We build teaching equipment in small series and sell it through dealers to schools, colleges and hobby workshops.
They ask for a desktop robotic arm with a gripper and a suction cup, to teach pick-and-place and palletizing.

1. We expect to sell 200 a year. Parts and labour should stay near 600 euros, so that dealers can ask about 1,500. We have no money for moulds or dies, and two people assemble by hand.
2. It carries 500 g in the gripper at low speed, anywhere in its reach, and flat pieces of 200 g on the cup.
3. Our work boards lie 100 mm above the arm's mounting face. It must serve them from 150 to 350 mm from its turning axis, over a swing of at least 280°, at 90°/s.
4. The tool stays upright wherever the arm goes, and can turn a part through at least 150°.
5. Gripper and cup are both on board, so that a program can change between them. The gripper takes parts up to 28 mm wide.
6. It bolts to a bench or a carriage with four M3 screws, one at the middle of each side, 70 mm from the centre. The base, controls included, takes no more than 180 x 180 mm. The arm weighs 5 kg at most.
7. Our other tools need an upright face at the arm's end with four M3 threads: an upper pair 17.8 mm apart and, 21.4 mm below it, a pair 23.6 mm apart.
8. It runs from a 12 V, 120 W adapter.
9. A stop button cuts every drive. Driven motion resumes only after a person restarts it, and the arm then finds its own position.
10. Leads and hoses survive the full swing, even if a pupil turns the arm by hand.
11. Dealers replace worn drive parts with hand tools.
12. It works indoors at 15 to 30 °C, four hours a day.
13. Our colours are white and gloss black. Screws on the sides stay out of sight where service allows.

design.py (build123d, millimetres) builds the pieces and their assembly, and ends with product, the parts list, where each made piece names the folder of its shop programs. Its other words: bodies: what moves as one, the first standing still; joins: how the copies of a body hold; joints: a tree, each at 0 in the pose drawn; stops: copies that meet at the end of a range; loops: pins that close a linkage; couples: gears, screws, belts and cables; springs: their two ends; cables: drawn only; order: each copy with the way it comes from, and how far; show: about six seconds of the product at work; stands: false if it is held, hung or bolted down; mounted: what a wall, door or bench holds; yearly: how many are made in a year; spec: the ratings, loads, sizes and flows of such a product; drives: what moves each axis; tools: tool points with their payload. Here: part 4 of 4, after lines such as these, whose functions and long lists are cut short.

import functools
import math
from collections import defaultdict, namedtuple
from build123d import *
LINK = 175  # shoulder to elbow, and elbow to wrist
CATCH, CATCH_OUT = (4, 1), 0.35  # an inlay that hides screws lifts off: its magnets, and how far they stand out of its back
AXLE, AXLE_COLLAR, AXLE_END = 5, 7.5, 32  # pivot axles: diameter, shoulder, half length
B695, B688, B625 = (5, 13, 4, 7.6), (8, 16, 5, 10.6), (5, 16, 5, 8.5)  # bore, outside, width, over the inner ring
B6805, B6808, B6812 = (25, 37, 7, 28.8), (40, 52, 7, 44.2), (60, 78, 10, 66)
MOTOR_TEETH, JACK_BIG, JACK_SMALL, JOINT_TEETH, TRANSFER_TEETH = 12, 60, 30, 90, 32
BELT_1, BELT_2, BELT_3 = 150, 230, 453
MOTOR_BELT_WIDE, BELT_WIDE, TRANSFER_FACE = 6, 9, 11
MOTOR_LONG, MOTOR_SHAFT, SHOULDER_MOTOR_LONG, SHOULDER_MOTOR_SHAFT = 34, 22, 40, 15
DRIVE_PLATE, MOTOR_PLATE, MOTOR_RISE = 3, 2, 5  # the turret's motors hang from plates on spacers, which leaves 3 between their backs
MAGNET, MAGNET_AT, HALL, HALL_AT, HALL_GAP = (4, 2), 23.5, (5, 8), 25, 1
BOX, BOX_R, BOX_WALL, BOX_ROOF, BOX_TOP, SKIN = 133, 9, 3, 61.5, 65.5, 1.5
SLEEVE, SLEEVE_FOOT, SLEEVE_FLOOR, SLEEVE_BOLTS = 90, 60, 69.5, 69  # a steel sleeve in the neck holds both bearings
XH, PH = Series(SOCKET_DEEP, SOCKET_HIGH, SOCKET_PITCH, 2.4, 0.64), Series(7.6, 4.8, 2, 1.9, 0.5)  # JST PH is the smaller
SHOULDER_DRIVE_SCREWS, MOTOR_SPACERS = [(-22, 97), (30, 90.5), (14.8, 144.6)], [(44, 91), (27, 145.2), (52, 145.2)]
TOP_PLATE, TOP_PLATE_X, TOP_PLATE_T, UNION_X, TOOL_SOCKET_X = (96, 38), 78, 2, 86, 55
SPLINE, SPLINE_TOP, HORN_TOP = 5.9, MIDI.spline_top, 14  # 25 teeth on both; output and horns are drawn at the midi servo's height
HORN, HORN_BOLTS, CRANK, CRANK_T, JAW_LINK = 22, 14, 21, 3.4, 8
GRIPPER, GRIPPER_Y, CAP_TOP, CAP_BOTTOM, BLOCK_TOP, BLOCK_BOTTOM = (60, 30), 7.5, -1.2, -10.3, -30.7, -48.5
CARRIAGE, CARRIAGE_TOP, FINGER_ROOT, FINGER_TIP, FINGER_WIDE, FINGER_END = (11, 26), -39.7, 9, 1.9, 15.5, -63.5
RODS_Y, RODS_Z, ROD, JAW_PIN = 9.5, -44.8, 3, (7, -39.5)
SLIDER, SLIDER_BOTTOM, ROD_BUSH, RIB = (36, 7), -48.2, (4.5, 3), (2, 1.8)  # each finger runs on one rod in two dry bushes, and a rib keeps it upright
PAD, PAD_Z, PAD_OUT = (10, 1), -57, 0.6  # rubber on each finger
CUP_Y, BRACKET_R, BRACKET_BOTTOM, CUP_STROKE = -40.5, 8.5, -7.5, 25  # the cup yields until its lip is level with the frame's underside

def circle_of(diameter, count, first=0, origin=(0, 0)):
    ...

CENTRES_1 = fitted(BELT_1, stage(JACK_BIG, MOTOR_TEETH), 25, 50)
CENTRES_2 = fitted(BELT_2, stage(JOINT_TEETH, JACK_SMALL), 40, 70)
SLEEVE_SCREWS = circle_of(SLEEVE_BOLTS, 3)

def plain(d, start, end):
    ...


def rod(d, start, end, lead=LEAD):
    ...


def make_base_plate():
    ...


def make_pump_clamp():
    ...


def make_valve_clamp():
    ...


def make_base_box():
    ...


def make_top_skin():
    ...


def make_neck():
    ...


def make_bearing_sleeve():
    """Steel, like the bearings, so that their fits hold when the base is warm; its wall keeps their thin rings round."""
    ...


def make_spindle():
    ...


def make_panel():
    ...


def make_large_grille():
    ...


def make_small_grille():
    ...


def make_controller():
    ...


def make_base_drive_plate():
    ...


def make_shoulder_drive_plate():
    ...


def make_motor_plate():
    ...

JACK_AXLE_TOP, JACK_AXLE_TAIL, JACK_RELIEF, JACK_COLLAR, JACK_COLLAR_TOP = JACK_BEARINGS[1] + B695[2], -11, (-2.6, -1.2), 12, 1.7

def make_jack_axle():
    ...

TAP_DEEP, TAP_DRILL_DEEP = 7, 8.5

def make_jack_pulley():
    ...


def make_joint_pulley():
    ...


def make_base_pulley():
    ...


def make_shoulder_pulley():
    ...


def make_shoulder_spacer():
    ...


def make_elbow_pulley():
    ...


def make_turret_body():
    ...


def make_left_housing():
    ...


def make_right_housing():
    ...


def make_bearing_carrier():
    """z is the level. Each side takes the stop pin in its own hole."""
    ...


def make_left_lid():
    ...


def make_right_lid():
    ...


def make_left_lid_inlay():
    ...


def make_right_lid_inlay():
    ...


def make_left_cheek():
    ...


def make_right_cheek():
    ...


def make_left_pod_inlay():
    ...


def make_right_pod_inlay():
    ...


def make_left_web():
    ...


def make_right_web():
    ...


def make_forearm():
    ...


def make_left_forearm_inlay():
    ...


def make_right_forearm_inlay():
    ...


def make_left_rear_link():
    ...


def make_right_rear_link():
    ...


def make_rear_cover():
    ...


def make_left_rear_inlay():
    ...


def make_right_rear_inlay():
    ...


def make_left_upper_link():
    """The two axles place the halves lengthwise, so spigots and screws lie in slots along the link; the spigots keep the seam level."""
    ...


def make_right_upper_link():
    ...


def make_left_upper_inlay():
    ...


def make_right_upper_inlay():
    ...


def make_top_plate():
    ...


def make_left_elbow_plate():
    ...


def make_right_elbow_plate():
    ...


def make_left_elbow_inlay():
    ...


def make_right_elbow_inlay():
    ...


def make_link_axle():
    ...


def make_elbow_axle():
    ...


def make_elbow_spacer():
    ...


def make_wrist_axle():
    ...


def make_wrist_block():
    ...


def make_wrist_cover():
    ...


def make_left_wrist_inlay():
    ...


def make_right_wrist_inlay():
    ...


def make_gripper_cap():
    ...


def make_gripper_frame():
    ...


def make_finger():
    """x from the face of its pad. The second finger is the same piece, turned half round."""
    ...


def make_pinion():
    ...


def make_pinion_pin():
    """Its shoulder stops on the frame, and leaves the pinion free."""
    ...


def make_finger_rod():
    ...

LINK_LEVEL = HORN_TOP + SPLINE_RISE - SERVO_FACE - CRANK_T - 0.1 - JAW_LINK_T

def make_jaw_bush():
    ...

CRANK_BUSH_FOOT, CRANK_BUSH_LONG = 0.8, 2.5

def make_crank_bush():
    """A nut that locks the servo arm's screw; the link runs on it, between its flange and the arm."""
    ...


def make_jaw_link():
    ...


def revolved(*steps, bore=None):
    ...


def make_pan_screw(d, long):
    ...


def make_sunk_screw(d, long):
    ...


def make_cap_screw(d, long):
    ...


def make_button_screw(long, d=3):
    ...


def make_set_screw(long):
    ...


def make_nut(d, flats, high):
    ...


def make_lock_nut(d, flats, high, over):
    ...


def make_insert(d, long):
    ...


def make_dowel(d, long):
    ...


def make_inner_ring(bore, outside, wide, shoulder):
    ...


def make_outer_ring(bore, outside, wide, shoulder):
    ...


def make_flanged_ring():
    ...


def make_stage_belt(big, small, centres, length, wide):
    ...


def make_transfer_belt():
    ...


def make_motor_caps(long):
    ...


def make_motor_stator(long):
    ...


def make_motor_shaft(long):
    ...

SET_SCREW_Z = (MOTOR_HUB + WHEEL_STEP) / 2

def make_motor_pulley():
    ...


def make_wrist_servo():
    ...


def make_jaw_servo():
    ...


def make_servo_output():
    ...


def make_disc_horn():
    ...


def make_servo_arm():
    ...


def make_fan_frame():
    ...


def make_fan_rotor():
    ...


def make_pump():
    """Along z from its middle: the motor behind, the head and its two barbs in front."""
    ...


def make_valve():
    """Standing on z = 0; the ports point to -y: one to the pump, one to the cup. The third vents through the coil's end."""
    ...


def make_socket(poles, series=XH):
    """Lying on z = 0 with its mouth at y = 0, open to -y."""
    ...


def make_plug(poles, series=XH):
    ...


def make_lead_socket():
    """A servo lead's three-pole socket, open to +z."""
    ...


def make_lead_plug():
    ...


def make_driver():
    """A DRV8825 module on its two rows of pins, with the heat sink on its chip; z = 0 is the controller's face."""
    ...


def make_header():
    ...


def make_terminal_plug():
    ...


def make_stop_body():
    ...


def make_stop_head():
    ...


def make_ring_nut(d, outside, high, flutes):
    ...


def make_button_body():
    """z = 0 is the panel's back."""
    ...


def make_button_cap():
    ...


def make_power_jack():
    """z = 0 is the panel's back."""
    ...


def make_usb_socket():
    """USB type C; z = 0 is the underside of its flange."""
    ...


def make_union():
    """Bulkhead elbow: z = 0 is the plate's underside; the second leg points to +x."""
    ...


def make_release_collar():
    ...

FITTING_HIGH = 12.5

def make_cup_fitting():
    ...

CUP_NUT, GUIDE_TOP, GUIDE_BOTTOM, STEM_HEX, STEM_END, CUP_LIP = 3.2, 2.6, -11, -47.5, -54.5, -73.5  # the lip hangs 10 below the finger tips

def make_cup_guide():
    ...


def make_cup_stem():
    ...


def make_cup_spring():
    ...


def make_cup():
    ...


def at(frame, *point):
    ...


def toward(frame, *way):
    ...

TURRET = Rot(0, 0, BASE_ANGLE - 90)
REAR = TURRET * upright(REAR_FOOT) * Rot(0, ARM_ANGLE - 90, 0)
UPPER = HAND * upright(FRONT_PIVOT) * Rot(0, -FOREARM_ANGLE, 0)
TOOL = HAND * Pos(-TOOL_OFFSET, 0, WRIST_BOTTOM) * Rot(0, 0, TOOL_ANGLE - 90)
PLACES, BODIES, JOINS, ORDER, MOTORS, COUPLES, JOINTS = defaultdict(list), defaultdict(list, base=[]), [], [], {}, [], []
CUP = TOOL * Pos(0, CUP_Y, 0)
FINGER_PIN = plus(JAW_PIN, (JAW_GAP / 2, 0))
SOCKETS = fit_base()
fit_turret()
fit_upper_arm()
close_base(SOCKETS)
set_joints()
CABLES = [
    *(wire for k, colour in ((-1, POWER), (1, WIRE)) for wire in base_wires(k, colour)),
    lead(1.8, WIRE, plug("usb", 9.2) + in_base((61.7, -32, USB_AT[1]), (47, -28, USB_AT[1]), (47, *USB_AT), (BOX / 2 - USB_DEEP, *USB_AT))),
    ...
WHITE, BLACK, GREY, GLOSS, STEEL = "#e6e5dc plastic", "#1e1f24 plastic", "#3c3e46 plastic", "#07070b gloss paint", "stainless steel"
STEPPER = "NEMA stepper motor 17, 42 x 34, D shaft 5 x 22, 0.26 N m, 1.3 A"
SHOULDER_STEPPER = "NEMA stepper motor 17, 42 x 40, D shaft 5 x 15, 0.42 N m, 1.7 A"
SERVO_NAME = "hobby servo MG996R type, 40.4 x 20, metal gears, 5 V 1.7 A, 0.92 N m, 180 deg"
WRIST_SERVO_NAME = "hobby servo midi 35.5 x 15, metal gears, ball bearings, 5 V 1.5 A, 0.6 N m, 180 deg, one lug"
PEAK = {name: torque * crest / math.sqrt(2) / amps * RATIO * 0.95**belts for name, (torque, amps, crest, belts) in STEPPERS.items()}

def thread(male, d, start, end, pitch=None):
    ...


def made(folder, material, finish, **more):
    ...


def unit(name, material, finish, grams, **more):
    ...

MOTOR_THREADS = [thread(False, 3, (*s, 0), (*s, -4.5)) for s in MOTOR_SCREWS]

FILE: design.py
AXLE_THREADS = [thread(False, 3, (0, 0, way * AXLE_END), (0, 0, way * (AXLE_END - TAP_DEEP))) for way in (-1, 1)]


if __name__ == "__main__":
    def placed(piece, shape):
        return [place * shape for place in PLACES[piece]]

    assembly = Compound(children=[
        *placed("Base box", make_base_box()),  # Base box
        *placed("Neck", make_neck()),  # Neck
        *placed("Bearing sleeve", make_bearing_sleeve()),  # Bearing sleeve
        *placed("Bearing carrier", make_bearing_carrier()),  # Bearing carrier
        *placed("Spindle", make_spindle()),  # Spindle
        *placed("Turret body", make_turret_body()),  # Turret body
        *placed("Forearm", make_forearm()),  # Forearm
        *placed("Wrist block", make_wrist_block()),  # Wrist block
        *placed("Wrist cover", make_wrist_cover()),  # Wrist cover
        *placed("Gripper cap", make_gripper_cap()),  # Gripper cap
        *placed("Gripper frame", make_gripper_frame()),  # Gripper frame
        *placed("Pump clamp", make_pump_clamp()),  # Pump clamp
        *placed("Valve clamp", make_valve_clamp()),  # Valve clamp
        *placed("Left housing", make_left_housing()),  # Left housing
        *placed("Right housing", make_right_housing()),  # Right housing
        *placed("Left lid", make_left_lid()),  # Left lid
        *placed("Right lid", make_right_lid()),  # Right lid
        *placed("Left cheek", make_left_cheek()),  # Left cheek
        *placed("Right cheek", make_right_cheek()),  # Right cheek
        *placed("Left rear link", make_left_rear_link()),  # Left rear link
        *placed("Right rear link", make_right_rear_link()),  # Right rear link
        *placed("Left upper link", make_left_upper_link()),  # Left upper link
        *placed("Right upper link", make_right_upper_link()),  # Right upper link
        *placed("Left elbow plate", make_left_elbow_plate()),  # Left elbow plate
        *placed("Right elbow plate", make_right_elbow_plate()),  # Right elbow plate
        *placed("Base plate", make_base_plate()),  # Base plate
        *placed("Panel", make_panel()),  # Panel
        *placed("Rear cover", make_rear_cover()),  # Rear cover
        *placed("Top plate", make_top_plate()),  # Top plate
        *placed("Finger", make_finger()),  # Finger
        *placed("Left web", make_left_web()),  # Left web
        *placed("Right web", make_right_web()),  # Right web
        *placed("Large grille", make_large_grille()),  # Large grille
        *placed("Small grille", make_small_grille()),  # Small grille
        *placed("Left lid inlay", make_left_lid_inlay()),  # Left lid inlay
        *placed("Right lid inlay", make_right_lid_inlay()),  # Right lid inlay
        *placed("Left pod inlay", make_left_pod_inlay()),  # Left pod inlay
        *placed("Right pod inlay", make_right_pod_inlay()),  # Right pod inlay
        *placed("Left forearm inlay", make_left_forearm_inlay()),  # Left forearm inlay
        *placed("Right forearm inlay", make_right_forearm_inlay()),  # Right forearm inlay
        *placed("Left rear inlay", make_left_rear_inlay()),  # Left rear inlay
        *placed("Right rear inlay", make_right_rear_inlay()),  # Right rear inlay
        *placed("Left upper inlay", make_left_upper_inlay()),  # Left upper inlay
        *placed("Right upper inlay", make_right_upper_inlay()),  # Right upper inlay
        *placed("Left elbow inlay", make_left_elbow_inlay()),  # Left elbow inlay
        *placed("Right elbow inlay", make_right_elbow_inlay()),  # Right elbow inlay
        *placed("Left wrist inlay", make_left_wrist_inlay()),  # Left wrist inlay
        *placed("Right wrist inlay", make_right_wrist_inlay()),  # Right wrist inlay
        *placed("Jack pulley", make_jack_pulley()),  # Jack pulley
        *placed("Base pulley", make_base_pulley()),  # Base pulley
        *placed("Joint pulley", make_joint_pulley()),  # Joint pulley
        *placed("Shoulder pulley", make_shoulder_pulley()),  # Shoulder pulley
        *placed("Elbow pulley", make_elbow_pulley()),  # Elbow pulley
        *placed("Pinion", make_pinion()),  # Pinion
        *placed("Top skin", make_top_skin()),  # Top skin
        *placed("Shoulder spacer", make_shoulder_spacer()),  # Shoulder spacer
        *placed("Base drive plate", make_base_drive_plate()),  # Base drive plate
        *placed("Shoulder drive plate", make_shoulder_drive_plate()),  # Shoulder drive plate
        *placed("Motor plate", make_motor_plate()),  # Motor plate
        *placed("Jaw link", make_jaw_link()),  # Jaw link
        *placed("Jack axle", make_jack_axle()),  # Jack axle
        *placed("Link axle", make_link_axle()),  # Link axle
        *placed("Elbow axle", make_elbow_axle()),  # Elbow axle
        *placed("Elbow spacer", make_elbow_spacer()),  # Elbow spacer
        *placed("Wrist axle", make_wrist_axle()),  # Wrist axle
        *placed("Pinion pin", make_pinion_pin()),  # Pinion pin
        *placed("Finger rod", make_finger_rod()),  # Finger rod
        *placed("Jaw bush", make_jaw_bush()),  # Jaw bush
        *placed("Crank bush", make_crank_bush()),  # Crank bush
        *placed("Controller", make_controller()),  # Controller
        *placed("Pan screw 2.9x9.5", make_pan_screw(2.9, 9.5)),  # Pan screw 2.9x9.5
        *placed("Pan screw 2.9x13", make_pan_screw(2.9, 13)),  # Pan screw 2.9x13
        *placed("Pan screw 2.9x16", make_pan_screw(2.9, 16)),  # Pan screw 2.9x16
        *placed("Pan screw 2.2x9.5", make_pan_screw(2.2, 9.5)),  # Pan screw 2.2x9.5
        *placed("Sunk screw 3x16", make_sunk_screw(3, 16)),  # Sunk screw 3x16
        *placed("Sunk screw 2.5x8", make_sunk_screw(2.5, 8)),  # Sunk screw 2.5x8
        *placed("Sunk screw 2.5x10", make_sunk_screw(2.5, 10)),  # Sunk screw 2.5x10
        *placed("Sunk screw 2.5x16", make_sunk_screw(2.5, 16)),  # Sunk screw 2.5x16
        *placed("Sunk screw 2.5x25", make_sunk_screw(2.5, 25)),  # Sunk screw 2.5x25
        *placed("Sunk screw 2x10", make_sunk_screw(2, 10)),  # Sunk screw 2x10
        *placed("Cap screw M3x14", make_cap_screw(3, 14)),  # Cap screw M3x14
        *placed("Cap screw M3x16", make_cap_screw(3, 16)),  # Cap screw M3x16
        *placed("Cap screw M3x50", make_cap_screw(3, 50)),  # Cap screw M3x50
        *placed("Cap screw M4x40", make_cap_screw(4, 40)),  # Cap screw M4x40
        *placed("Button screw M3x6", make_button_screw(6)),  # Button screw M3x6
        *placed("Button screw M3x8", make_button_screw(8)),  # Button screw M3x8
        *placed("Button screw M3x10", make_button_screw(10)),  # Button screw M3x10
        *placed("Button screw M4x8", make_button_screw(8, 4)),  # Button screw M4x8
        *placed("Set screw M3x4", make_set_screw(4)),  # Set screw M3x4
        *placed("Set screw M3x6", make_set_screw(6)),  # Set screw M3x6
        *placed("Lock nut M3", make_lock_nut(3, 5.5, 2.4, 4)),  # Lock nut M3
        *placed("Lock nut M5", make_lock_nut(5, 8, 4.7, 6.2)),  # Lock nut M5
        *placed("Washer M3", revolved(*plain(7, 0, 0.5), bore=3.2)),  # Washer M3
        *placed("Large washer M5", revolved(*plain(15, 0, 1), bore=5.3)),  # Large washer M5
        *placed("Spacer M3x5", revolved(*rod(6, 0, MOTOR_RISE, 0.2), bore=3.2)),  # Spacer M3x5
        *placed("Rod bush", revolved(*rod(ROD_BUSH[0], 0, ROD_BUSH[1], 0.15), bore=ROD + 0.04)),  # Rod bush
        *placed("Insert M3x3", make_insert(3, 3)),  # Insert M3x3
        *placed("Insert M3x4", make_insert(3, 4)),  # Insert M3x4
        *placed("Insert M3x6", make_insert(3, 6)),  # Insert M3x6
        *placed("Insert M4x6", make_insert(4, 6)),  # Insert M4x6
        *placed("Dowel 3x10", make_dowel(3, 10)),  # Dowel 3x10
        *placed("Dowel 4x8", make_dowel(4, 8)),  # Dowel 4x8
        *placed("Dowel 4x12", make_dowel(4, 12)),  # Dowel 4x12
        *placed("Dowel 4x16", make_dowel(4, 16)),  # Dowel 4x16
        *placed("Dowel 4x40", make_dowel(4, 40)),  # Dowel 4x40
        *placed("Dowel 4x45", make_dowel(4, 45)),  # Dowel 4x45
        *placed("Dowel 5x24", make_dowel(5, 24)),  # Dowel 5x24
        *placed("Dowel 5x40", make_dowel(5, 40)),  # Dowel 5x40
        *placed("Dowel 8x14", make_dowel(8, 14)),  # Dowel 8x14
        *placed("Magnet 4x2", revolved(*plain(MAGNET[0], 0, MAGNET[1]))),  # Magnet 4x2
        *placed("Magnet 4x1", revolved(*plain(CATCH[0], 0, CATCH[1]))),  # Magnet 4x1
        *placed("Finger pad", revolved((0.84 * PAD[0], -PAD[1]), (PAD[0], 0))),  # Finger pad
        *placed("Bearing 625 outer ring", make_outer_ring(*B625)),  # Bearing 625 outer ring
        *placed("Bearing 625 inner ring", make_inner_ring(*B625)),  # Bearing 625 inner ring
        *placed("Bearing 688 outer ring", make_outer_ring(*B688)),  # Bearing 688 outer ring
        *placed("Bearing 688 inner ring", make_inner_ring(*B688)),  # Bearing 688 inner ring
        *placed("Bearing 695 outer ring", make_outer_ring(*B695)),  # Bearing 695 outer ring
        *placed("Bearing 695 inner ring", make_inner_ring(*B695)),  # Bearing 695 inner ring
        *placed("Bearing F695 outer ring", make_flanged_ring()),  # Bearing F695 outer ring
        *placed("Bearing F695 inner ring", make_inner_ring(*B695)),  # Bearing F695 inner ring
        *placed("Bearing 6805 outer ring", make_outer_ring(*B6805)),  # Bearing 6805 outer ring
        *placed("Bearing 6805 inner ring", make_inner_ring(*B6805)),  # Bearing 6805 inner ring
        *placed("Bearing 6808 outer ring", make_outer_ring(*B6808)),  # Bearing 6808 outer ring
        *placed("Bearing 6808 inner ring", make_inner_ring(*B6808)),  # Bearing 6808 inner ring
        *placed("Bearing 6812 outer ring", make_outer_ring(*B6812)),  # Bearing 6812 outer ring
        *placed("Bearing 6812 inner ring", make_inner_ring(*B6812)),  # Bearing 6812 inner ring
        *placed("Motor caps", make_motor_caps(MOTOR_LONG)),  # Motor caps
        *placed("Motor stator", make_motor_stator(MOTOR_LONG)),  # Motor stator
        *placed("Motor shaft", make_motor_shaft(MOTOR_SHAFT)),  # Motor shaft
        *placed("Shoulder motor caps", make_motor_caps(SHOULDER_MOTOR_LONG)),  # Shoulder motor caps
        *placed("Shoulder motor stator", make_motor_stator(SHOULDER_MOTOR_LONG)),  # Shoulder motor stator
        *placed("Shoulder motor shaft", make_motor_shaft(SHOULDER_MOTOR_SHAFT)),  # Shoulder motor shaft
        *placed("Motor pulley", make_motor_pulley()),  # Motor pulley
        *placed("Motor belt", make_stage_belt(JACK_BIG, MOTOR_TEETH, CENTRES_1, BELT_1, MOTOR_BELT_WIDE)),  # Motor belt
        *placed("Joint belt", make_stage_belt(JOINT_TEETH, JACK_SMALL, CENTRES_2, BELT_2, BELT_WIDE)),  # Joint belt
        *placed("Transfer belt", make_transfer_belt()),  # Transfer belt
        *placed("Wrist servo", make_wrist_servo()),  # Wrist servo
        *placed("Wrist servo output", make_servo_output()),  # Wrist servo output
        *placed("Jaw servo", make_jaw_servo()),  # Jaw servo
        *placed("Jaw servo output", make_servo_output()),  # Jaw servo output
        *placed("Disc horn", make_disc_horn()),  # Disc horn
        *placed("Servo arm", make_servo_arm()),  # Servo arm
        *placed("Fan frame", make_fan_frame()),  # Fan frame
        *placed("Fan rotor", make_fan_rotor()),  # Fan rotor
        *placed("Vacuum pump", make_pump()),  # Vacuum pump
        *placed("Vacuum valve", make_valve()),  # Vacuum valve
        *placed("Hall switch", revolved(*plain(HALL[0], 0, HALL[1]))),  # Hall switch
        *placed("Socket 2", make_socket(2)),  # Socket 2
        *placed("Plug 2", make_plug(2)),  # Plug 2
        *placed("Socket 3", make_socket(3)),  # Socket 3
        *placed("Plug 3", make_plug(3)),  # Plug 3
        *placed("Socket 4", make_socket(4)),  # Socket 4
        *placed("Plug 4", make_plug(4)),  # Plug 4
        *placed("Socket 5", make_socket(5)),  # Socket 5
        *placed("Plug 5", make_plug(5)),  # Plug 5
        *placed("Socket 2 PH", make_socket(2, PH)),  # Socket 2 PH
        *placed("Plug 2 PH", make_plug(2, PH)),  # Plug 2 PH
        *placed("Socket 3 PH", make_socket(3, PH)),  # Socket 3 PH
        *placed("Plug 3 PH", make_plug(3, PH)),  # Plug 3 PH
        *placed("Socket 4 PH", make_socket(4, PH)),  # Socket 4 PH
        *placed("Plug 4 PH", make_plug(4, PH)),  # Plug 4 PH
        *placed("Servo socket", make_lead_socket()),  # Servo socket
        *placed("Servo plug", make_lead_plug()),  # Servo plug
        *placed("Stepper driver", make_driver()),  # Stepper driver
        *placed("Terminal header", make_header()),  # Terminal header
        *placed("Terminal plug", make_terminal_plug()),  # Terminal plug
        *placed("Stop button body", make_stop_body()),  # Stop button body
        *placed("Stop button head", make_stop_head()),  # Stop button head
        *placed("Stop button nut", make_ring_nut(16, 19, 3, 12)),  # Stop button nut
        *placed("Power jack", make_power_jack()),  # Power jack
        *placed("USB socket", make_usb_socket()),  # USB socket
        *placed("Jack nut", make_ring_nut(8, 11.4, 2, 28)),  # Jack nut
        *placed("Push button", make_button_body()),  # Push button
        *placed("Green button cap", make_button_cap()),  # Green button cap
        *placed("Yellow button cap", make_button_cap()),  # Yellow button cap
        *placed("Button nut", make_nut(7, 9, 1.8)),  # Button nut
        *placed("Panel nut M10", make_nut(10, 14, CUP_NUT)),  # Panel nut M10
        *placed("Hose union", make_union()),  # Hose union
        *placed("Union collar", make_release_collar()),  # Union collar
        *placed("Cup fitting", make_cup_fitting()),  # Cup fitting
        *placed("Fitting collar", make_release_collar()),  # Fitting collar
        *placed("Cup guide", make_cup_guide()),  # Cup guide
        *placed("Cup stem", make_cup_stem()),  # Cup stem
        *placed("Cup spring", make_cup_spring()),  # Cup spring
        *placed("Suction cup", make_cup()),  # Suction cup
    ])

product = {
    "name": "Ruskomponen desktop robot arm",
    "yearly": 200,
    "pieces": {
        "Base box": made("base_box", "ABS", WHITE),
        "Neck": made("neck", "ABS", WHITE),
        "Bearing sleeve": made("bearing_sleeve", "free-cutting steel 11SMnPb30", "blackened steel", threads=[thread(False, 4, (*s, BOX_TOP), (*s, SLEEVE_FLOOR)) for s in SLEEVE_SCREWS]),
        "Bearing carrier": made("bearing_carrier", "free-cutting steel 11SMnPb30", "blackened steel"),
        "Spindle": made("spindle", "free-cutting steel 11SMnPb30", "blackened steel"),
        "Turret body": made("turret_body", "ABS", WHITE),
        "Forearm": made("forearm", "ABS", WHITE),
        "Wrist block": made("wrist_block", "ABS", WHITE),
        "Wrist cover": made("wrist_cover", "ABS", WHITE),
        "Gripper cap": made("gripper_cap", "ABS", WHITE),
        "Gripper frame": made("gripper_frame", "ABS", WHITE),
        "Pump clamp": made("pump_clamp", "ABS", WHITE),
        "Valve clamp": made("valve_clamp", "ABS", WHITE),
        "Left housing": made("left_housing", "ABS", WHITE),
        "Right housing": made("right_housing", "ABS", WHITE),
        "Left lid": made("left_lid", "ABS", WHITE),
        "Right lid": made("right_lid", "ABS", WHITE),
        "Left cheek": made("left_cheek", "ABS", WHITE),
        "Right cheek": made("right_cheek", "ABS", WHITE),
        "Left rear link": made("left_rear_link", "ABS", WHITE),
        "Right rear link": made("right_rear_link", "ABS", WHITE),
        "Left upper link": made("left_upper_link", "ABS", WHITE),
        "Right upper link": made("right_upper_link", "ABS", WHITE),
        "Left elbow plate": made("left_elbow_plate", "ABS", WHITE),
        "Right elbow plate": made("right_elbow_plate", "ABS", WHITE),
        "Base plate": made("base_plate", "ABS", BLACK),
        "Panel": made("panel", "ABS", BLACK),
        "Rear cover": made("rear_cover", "ABS", BLACK),
        "Top plate": made("top_plate", "ABS", BLACK),
        "Finger": made("finger", "ABS", BLACK),
        "Left web": made("left_web", "ABS", BLACK),
        "Right web": made("right_web", "ABS", BLACK),
        "Large grille": made("large_grille", "resin", GLOSS),
        "Small grille": made("small_grille", "resin", GLOSS),
        "Left lid inlay": made("left_lid_inlay", "resin", GLOSS),
        "Right lid inlay": made("right_lid_inlay", "resin", GLOSS),
        "Left pod inlay": made("left_pod_inlay", "resin", GLOSS),
        "Right pod inlay": made("right_pod_inlay", "resin", GLOSS),
        "Left forearm inlay": made("left_forearm_inlay", "resin", GLOSS),
        "Right forearm inlay": made("right_forearm_inlay", "resin", GLOSS),
        "Left rear inlay": made("left_rear_inlay", "resin", GLOSS),
        "Right rear inlay": made("right_rear_inlay", "resin", GLOSS),
        "Left upper inlay": made("left_upper_inlay", "resin", GLOSS),
        "Right upper inlay": made("right_upper_inlay", "resin", GLOSS),
        "Left elbow inlay": made("left_elbow_inlay", "resin", GLOSS),
        "Right elbow inlay": made("right_elbow_inlay", "resin", GLOSS),
        "Left wrist inlay": made("left_wrist_inlay", "resin", GLOSS),
        "Right wrist inlay": made("right_wrist_inlay", "resin", GLOSS),
        "Jack pulley": made("jack_pulley", "ABS", GREY),
        "Base pulley": made("base_pulley", "ABS", GREY),
        "Joint pulley": made("joint_pulley", "ABS", GREY),
        "Shoulder pulley": made("shoulder_pulley", "ABS", GREY),
        "Elbow pulley": made("elbow_pulley", "ABS", GREY),
        "Pinion": made("pinion", "resin", GREY),
        "Top skin": made("top_skin", "acrylic", "#07070b plastic"),
        "Shoulder spacer": made("shoulder_spacer", "ABS", WHITE),
        "Base drive plate": made("base_drive_plate", "stainless steel 304", STEEL),
        "Shoulder drive plate": made("shoulder_drive_plate", "stainless steel 304", STEEL, threads=[thread(False, 3, (*s, DRIVE_PLATE), (*s, 0)) for s in MOTOR_SPACERS]),
        "Motor plate": made("motor_plate", "stainless steel 304", STEEL),
        "Jaw link": made("jaw_link", "stainless steel 304", STEEL),
        "Jack axle": made("jack_axle", "stainless steel 303", STEEL, threads=[thread(True, 5, (0, 0, JACK_RELIEF[0]), (0, 0, JACK_AXLE_TAIL)), thread(False, 3, (0, 0, JACK_AXLE_TOP), (0, 0, JACK_AXLE_TOP - TAP_DEEP))]),
        "Link axle": made("link_axle", "stainless steel 303", STEEL, threads=AXLE_THREADS),
        "Elbow axle": made("elbow_axle", "stainless steel 303", STEEL, threads=AXLE_THREADS),
        "Elbow spacer": made("elbow_spacer", "stainless steel 303", STEEL),
        "Wrist axle": made("wrist_axle", "stainless steel 303", STEEL),
        "Pinion pin": made("pinion_pin", "stainless steel 303", STEEL),
        "Finger rod": made("finger_rod", "stainless steel 303", STEEL),
        "Jaw bush": made("jaw_bush", "stainless steel 303", STEEL),
        "Crank bush": made("crank_bush", "stainless steel 303", STEEL, threads=[thread(False, 3, (0, 0, CRANK_BUSH_LONG), (0, 0, 0))]),
        "Controller": made("controller", "FR4", "green plastic"),
        "Pan screw 2.9x9.5": {"bought": "TAPPING 2.9x9.5", "finish": "zinc steel"},
        "Pan screw 2.9x13": {"bought": "TAPPING 2.9x13"},
        "Pan screw 2.9x16": {"bought": "TAPPING 2.9x16"},
        "Pan screw 2.2x9.5": {"bought": "TAPPING 2.2x9.5"},
        "Sunk screw 3x16": {"bought": "WOOD 3x16"},
        "Sunk screw 2.5x8": {"bought": "WOOD 2.5x8"},
        "Sunk screw 2.5x10": {"bought": "WOOD 2.5x10"},
        "Sunk screw 2.5x16": {"bought": "WOOD 2.5x16"},
        "Sunk screw 2.5x25": {"bought": "WOOD 2.5x25"},
        "Sunk screw 2x10": {"bought": "WOOD 2x10"},
        "Cap screw M3x14": {"bought": "ISO4762 M3x14"},
        "Cap screw M3x16": {"bought": "ISO4762 M3x16"},
        "Cap screw M3x50": {"bought": "ISO4762 M3x50"},
        "Cap screw M4x40": {"bought": "ISO4762 M4x40"},
        "Button screw M3x6": {"bought": "ISO7380 M3x6", "finish": "zinc steel"},
        "Button screw M3x8": {"bought": "ISO7380 M3x8", "finish": "zinc steel"},
        "Button screw M3x10": {"bought": "ISO7380 M3x10", "finish": "zinc steel"},
        "Button screw M4x8": {"bought": "ISO7380 M4x8", "finish": "zinc steel"},
        "Set screw M3x4": {"bought": "ISO4026 M3x4"},
        "Set screw M3x6": {"bought": "ISO4026 M3x6"},
        "Lock nut M3": {"bought": "ISO10511 M3"},
        "Lock nut M5": {"bought": "ISO7040 M5"},
        "Washer M3": {"bought": "ISO7089 M3"},
        "Large washer M5": unit("large or penny washer ISO7093 M5, 15 x 1, zinc steel", "mild steel", "zinc steel", 1.2),
        "Spacer M3x5": unit("aluminium round spacer M3 x 5, plain, outside 6", "aluminium", "plain aluminium", 0.27),
        "Rod bush": unit("wrapped composite bush 3 x 4.5 x 3", "mild steel strip with sintered bronze and PTFE lining", "tin-plated steel", 0.2),
        "Insert M3x3": {"bought": "INSERT M3x3"},
        "Insert M3x4": {"bought": "INSERT M3x4"},
        "Insert M3x6": {"bought": "INSERT M3x6"},
        "Insert M4x6": {"bought": "INSERT M4x6"},
        "Dowel 3x10": {"bought": "ISO2338 3x10"},
        "Dowel 4x8": {"bought": "ISO2338 4x8"},
        "Dowel 4x12": {"bought": "ISO2338 4x12"},
        "Dowel 4x16": {"bought": "ISO2338 4x16"},
        "Dowel 4x40": {"bought": "ISO2338 4x40"},
        "Dowel 4x45": {"bought": "ISO2338 4x45"},
        "Dowel 5x24": {"bought": "ISO2338 5x24"},
        "Dowel 5x40": {"bought": "ISO2338 5x40"},
        "Dowel 8x14": {"bought": "ISO2338 8x14"},
        "Magnet 4x2": {"bought": "MAGNET 4x2"},
        "Magnet 4x1": {"bought": "MAGNET 4x1"},
        "Finger pad": {"bought": "FOOT 10x1"},
        "Bearing 625 outer ring": {"bought": "BEARING 625"},
        "Bearing 625 inner ring": {"bought": "BEARING 625"},
        "Bearing 688 outer ring": {"bought": "BEARING 688"},
        "Bearing 688 inner ring": {"bought": "BEARING 688"},
        "Bearing 695 outer ring": {"bought": "BEARING 695"},
        "Bearing 695 inner ring": {"bought": "BEARING 695"},
        "Bearing F695 outer ring": unit("flanged ball bearing F695-2Z, 5 x 13 x 4", "bearing steel", "ground steel", 1.9),
        "Bearing F695 inner ring": unit("flanged ball bearing F695-2Z, 5 x 13 x 4", "bearing steel", "ground steel", 0.8),
        "Bearing 6805 outer ring": {"bought": "BEARING 6805"},
        "Bearing 6805 inner ring": {"bought": "BEARING 6805"},
        "Bearing 6808 outer ring": unit("thin section ball bearing 6808-2Z C3, 40 x 52 x 7", "bearing steel", "ground steel", 19),
        "Bearing 6808 inner ring": unit("thin section ball bearing 6808-2Z C3, 40 x 52 x 7", "bearing steel", "ground steel", 13),
        "Bearing 6812 outer ring": unit("thin section ball bearing 6812-2Z C3, 60 x 78 x 10", "bearing steel", "ground steel", 64),
        "Bearing 6812 inner ring": unit("thin section ball bearing 6812-2Z C3, 60 x 78 x 10", "bearing steel", "ground steel", 40),
        "Motor caps": unit(STEPPER, "die-cast aluminium", "aluminium", 53, threads=MOTOR_THREADS),
        "Motor stator": unit(STEPPER, "laminated steel", "black paint", 163),
        "Motor shaft": unit(STEPPER, "stainless steel 303", "ground steel", 4),
        "Shoulder motor caps": unit(SHOULDER_STEPPER, "die-cast aluminium", "aluminium", 53, threads=MOTOR_THREADS),
        "Shoulder motor stator": unit(SHOULDER_STEPPER, "laminated steel", "black paint", 222),
        "Shoulder motor shaft": unit(SHOULDER_STEPPER, "stainless steel 303", "ground steel", 4),
        "Motor pulley": unit("timing pulley GT2, 12 teeth, 6 mm belt, bore 5, short hub", "aluminium 6061", "aluminium", 1.8, threads=[thread(False, 3, (2.5, 0, SET_SCREW_Z), (6.5, 0, SET_SCREW_Z))]),
        "Motor belt": unit("timing belt GT2, 6 wide, endless, 150 long, 75 teeth", "rubber", "black rubber", 1.2, flexible=True),
        "Joint belt": unit("timing belt GT2, 9 wide, endless, 230 long, 115 teeth", "rubber", "black rubber", 2.7, flexible=True),
        "Transfer belt": unit("timing belt GT3, 3 mm pitch, 9 wide, endless, 453 long, 151 teeth", "rubber", "black rubber", 10, flexible=True),
        "Wrist servo": unit(WRIST_SERVO_NAME, "pa6, glass-filled", "black plastic", 39),
        "Wrist servo output": unit(WRIST_SERVO_NAME, "steel", "steel", 1, threads=[thread(False, 3, (0, 0, SPLINE_TOP), (0, 0, SPLINE_TOP - 5))]),
        "Jaw servo": unit(SERVO_NAME, "pa6, glass-filled", "black plastic", 53.8),
        "Jaw servo output": unit(SERVO_NAME, "brass", "brass", 1.2, threads=[thread(False, 3, (0, 0, SPLINE_TOP), (0, 0, SPLINE_TOP - 5))]),

        "Disc horn": unit("servo disc horn 22 mm, 25-tooth spline, 4 x M3", "aluminium 6061", "black paint", 2.4, threads=[thread(False, 3, (*s, HORN_TOP), (*s, HORN_TOP - 2.2)) for s in circle_of(HORN_BOLTS, 4, 45)]),
        "Servo arm": unit("servo arm horn 21 mm, 25-tooth spline, M3", "aluminium 6061", "nickel", 2.2, threads=[thread(False, 3, (CRANK, 0, HORN_TOP), (CRANK, 0, HORN_TOP - CRANK_T))]),
        "Fan frame": unit("axial fan 40 x 40 x 10, 12 V 1 W, 11 m3/h", "pbt, glass-filled", "black plastic", 8),
        "Fan rotor": unit("axial fan 40 x 40 x 10, 12 V 1 W, 11 m3/h", "pbt, glass-filled", "dark grey plastic", 6),
        "Vacuum pump": unit("diaphragm vacuum pump 12 V 4 W, 24 x 48, -55 kPa, 1.5 l/min, in a rubber sleeve", "steel and ABS", "dark grey plastic", 55),
        "Vacuum valve": unit("miniature 3/2 solenoid air valve 5 V 1.2 W", "steel and ABS", "zinc steel", 16),
        "Hall switch": unit("Hall switch A3144 5 V 9 mA, potted 5 x 8, with lead", "epoxy", "black plastic", 0.4),
        "Socket 2": unit("JST XH socket, 2 poles, 3 A", "pa6", "white plastic", 0.4),
        "Plug 2": unit("JST XH plug, 2 poles, 3 A, keyed", "pa6", "white plastic", 0.2),
        "Socket 3": unit("JST XH socket, 3 poles, 3 A", "pa6", "white plastic", 0.55),
        "Plug 3": unit("JST XH plug, 3 poles, 3 A, keyed", "pa6", "white plastic", 0.3),
        "Socket 4": unit("JST XH socket, 4 poles, 3 A", "pa6", "white plastic", 0.7),
        "Plug 4": unit("JST XH plug, 4 poles, 3 A, keyed", "pa6", "white plastic", 0.4),
        "Socket 5": unit("JST XH socket, 5 poles, 3 A", "pa6", "white plastic", 0.85),
        "Plug 5": unit("JST XH plug, 5 poles, 3 A, keyed", "pa6", "white plastic", 0.5),
        "Socket 2 PH": unit("JST PH socket, 2 poles, 2 A", "pa6", "white plastic", 0.2),
        "Plug 2 PH": unit("JST PH plug, 2 poles, 2 A, keyed", "pa6", "white plastic", 0.1),
        "Socket 3 PH": unit("JST PH socket, 3 poles, 2 A", "pa6", "white plastic", 0.25),
        "Plug 3 PH": unit("JST PH plug, 3 poles, 2 A, keyed", "pa6", "white plastic", 0.15),
        "Socket 4 PH": unit("JST PH socket, 4 poles, 2 A", "pa6", "white plastic", 0.3),
        "Plug 4 PH": unit("JST PH plug, 4 poles, 2 A, keyed", "pa6", "white plastic", 0.2),
        "Servo socket": unit("servo lead socket 2.54 mm, 3 poles, 3 A", "pa6", "#c8202a plastic", 0.4),
        "Servo plug": unit("servo lead plug 2.54 mm, 3 poles, 3 A, keyed", "pa6", "#c8202a plastic", 0.3),
        "Stepper driver": unit("stepper driver module DRV8825 with heat sink, 2.2 A a phase in moving air", "FR4 and aluminium", "aluminium", 3.5),
        "Terminal header": unit("pluggable terminal header 3.81 mm, 2 poles, 8 A", "pa6", "#2f8f3a plastic", 0.8),
        "Terminal plug": unit("pluggable screw terminal plug 3.81 mm, 2 poles, 8 A, keyed", "pa6", "#2f8f3a plastic", 1.6),
        "Stop button body": unit("emergency stop button 16 mm, 22 mm head, twist release, 1 NC, 12 V DC 10 A", "pa6", "black plastic", 8, threads=[thread(True, 16, (0, 0, 0), (0, 0, -8), 1)]),
        "Stop button head": unit("emergency stop button 16 mm, 22 mm head, twist release, 1 NC, 12 V DC 10 A", "pa6", "#d8262e plastic", 2.5),
        "Stop button nut": unit("ring nut M16 x 1", "pa6", "black plastic", 0.4, threads=[thread(False, 16, (0, 0, 0), (0, 0, 3), 1)]),
        "Power jack": unit("DC barrel socket, panel 5.5 x 2.5, M8, power inlet 12 V 10 A", "brass", "nickel", 4, threads=[thread(True, 8, (0, 0, 0), (0, 0, 4.2), 0.75)]),
        "USB socket": unit("USB-C panel socket, data only, with lead", "pa6 and steel", "black plastic", 1.5),
        "Jack nut": unit("knurled ring nut M8 x 0.75", "brass", "nickel", 0.8, threads=[thread(False, 8, (0, 0, 0), (0, 0, 2), 0.75)]),
        "Push button": unit("panel push button 7 mm, momentary, 12 V 0.5 A", "brass and pa6", "nickel", 2.5, threads=[thread(True, 7, (0, 0, 0), (0, 0, 6.5), 0.75)]),
        "Green button cap": unit("panel push button 7 mm, momentary, 12 V 0.5 A", "ABS", "#12a552 plastic", 0.2),
        "Yellow button cap": unit("panel push button 7 mm, momentary, 12 V 0.5 A", "ABS", "#dcb41c plastic", 0.2),
        "Button nut": unit("panel nut M7 x 0.75", "brass", "nickel", 0.5, threads=[thread(False, 7, (0, 0, 0), (0, 0, 1.8), 0.75)]),
        "Panel nut M10": unit("panel nut M10 x 1, 14 across flats", "brass", "nickel", 2.3, threads=[thread(False, 10, (0, 0, 0), (0, 0, CUP_NUT), 1)]),
        "Hose union": unit("push-in bulkhead elbow M10 x 1, 4 mm tube", "brass", "nickel", 9, threads=[thread(True, 10, (0, 0, 0), (0, 0, TOP_PLATE_T + 3), 1)]),
        "Union collar": unit("push-in bulkhead elbow M10 x 1, 4 mm tube", "pom", "#3f6fd8 plastic", 0.1),
        "Cup fitting": unit("push-in pneumatic fitting M5, 4 mm tube, straight", "brass", "brass", 5, threads=[thread(True, 5, (0, 0, 0), (0, 0, -4))]),
        "Fitting collar": unit("push-in pneumatic fitting M5, 4 mm tube, straight", "pom", "#3f6fd8 plastic", 0.1),
        "Cup guide": unit("sprung suction cup holder M10 x 1, 25 mm stroke, M5 port", "brass", "nickel", 5.6, threads=[thread(True, 10, (0, 0, GUIDE_TOP), (0, 0, GUIDE_BOTTOM), 1)]),
        "Cup stem": unit("sprung suction cup holder M10 x 1, 25 mm stroke, M5 port", "brass", "nickel", 15.5, threads=[thread(False, 5, (0, 0, GUIDE_TOP + 1), (0, 0, GUIDE_TOP - 4))]),
        "Cup spring": unit("sprung suction cup holder M10 x 1, 25 mm stroke, M5 port", "stainless spring steel 301", "steel", 0.5, flexible=True),
        "Suction cup": unit("bellows suction cup 15 mm, 2.5 folds, silicone, 6 N", "silicone", "#ece8e6 rubber", 1.3),
    },
    "bodies": dict(BODIES),
    # Machine screws without a lock nut get a drop of a thread-locker that ABS bears.
    "joins": JOINS,
    "joints": JOINTS,
    "loops": [
        {"between": ["rear link", "elbow plates"], "at": at(REAR, LINK, 0, 0), "axis": toward(TURRET, 0, 1, 0)},
        {"between": ["upper link", "wrist"], "at": at(UPPER, 0, 0, 0), "axis": toward(TURRET, 0, 1, 0)},
        {"between": ["jaw link", "driven finger"], "at": at(TOOL, FINGER_PIN[0], -LINK_LEVEL, FINGER_PIN[1]), "axis": toward(TOOL, 0, 1, 0)},
    ],
    "couples": COUPLES,
    "stops": [{"joint": "cup", "at": end, "between": ["Cup stem-1", "Cup guide-1"]} for end in (0, CUP_STROKE)],
    "springs": [{"copy": "Cup spring-1", "from": ["tool", at(CUP, 0, 0, GUIDE_BOTTOM)], "to": ["cup", at(CUP, 0, 0, STEM_HEX)]}],
    "drives": [
        *({"joint": name, "by": list(MOTORS[name][:2]), "rated": round(peak / 2, 2), "peak": round(peak, 1), "speed": 90} for name, peak in PEAK.items()),
        {"joint": "tool", "by": ["Wrist servo-1", "Wrist servo output-1"], "rated": 0.2, "peak": 0.6, "speed": 330},
        {"joint": "jaws", "by": ["Jaw servo-1", "Jaw servo output-1"], "rated": 0.3, "peak": 0.92, "speed": 300},
    ],
    "tools": [{"on": "Gripper frame-1", "at": at(TOOL, 0, GRIPPER_Y, FINGER_END + 5), "payload_kg": 0.5}],
    # 12 V 10 A from the adapter: jack, "supply" pair, 7 A fuse. It feeds the fan (12 V 0.1 A, switch Q3, "fan" lead) and the logic's converter.
    # Drives' 12 V, 5.5 A at most: from the fuse through the stop button's closed contact ("stop" pair), so the button cuts every drive.
    #   Base 1.3 A crest, elbow 1.7 A, shoulder 2.1 A (and the optional rail): DRV8825 modules with heat sinks in the fan's air, 3 A sockets, four-core "motor" leads.
    #   Pump, 0.35 A: optocoupler and switch Q1, "pump" pair.
    # Servos' 5 V 3 A, by converter from the drives' 12 V: both servos on the "tool" loom, through switch Q4, which stays open until the restart; valve, 0.25 A, optocoupler and switch Q2, "valve" pair.
    #   The valve vents the cup only while it is fed, so a stop leaves the cup its vacuum.
    # Logic's 5 V 1 A, by converter from the fuse: three Hall home switches on the "home" leads, and a 3.3 V regulator for the controller,
    #   whose inputs take those switches, the two push buttons and the panel's sockets.
    # The controller reads the stop button's 12 V (100 k to 33 k, 3 V): once that has been off, it keeps the drivers disabled and Q4 open until the green button is pressed, then homes the axes.
    # The fan's air leaves by the small grille, and up the spindle past the two motors in the turret, which give off 11 W.
    "cables": CABLES,
    "order": ORDER,
    "show": [
        {"move": {"shoulder": -55, "elbow": -25, "base": -20}, "seconds": 1.2},
        {"move": {"shoulder": -85, "elbow": 20, "tool": -50, "jaws": 5}, "seconds": 1},
        {"move": {"jaws": -22}, "seconds": 0.5},
        {"move": {"shoulder": -45, "elbow": -35, "base": -110}, "seconds": 1.2},
        {"move": {"shoulder": -85, "elbow": 20, "base": -170, "tool": -120}, "seconds": 1.2},
        {"move": {"jaws": 5}, "seconds": 0.4},
        {"move": {"shoulder": 0, "elbow": 0, "base": 0, "tool": 0, "jaws": 0}, "seconds": 1.5},
    ],
    "mounted": ["Base plate-1"],  # by M3 screws through its rim, to a table or the rail's carriage: loose, it would tip at full reach
    "stands": False,
    "spec": {
        "grams": 5000,
        "volts": 12,
        "watts": 120,
        "flows": [{"of": "air", "bar": 0.55, "in": at(CUP, 0, 0, CUP_LIP + 2), "out": at(CUP, 0, 0, GUIDE_TOP + FITTING_HIGH), "bore": 2}],
    },
}
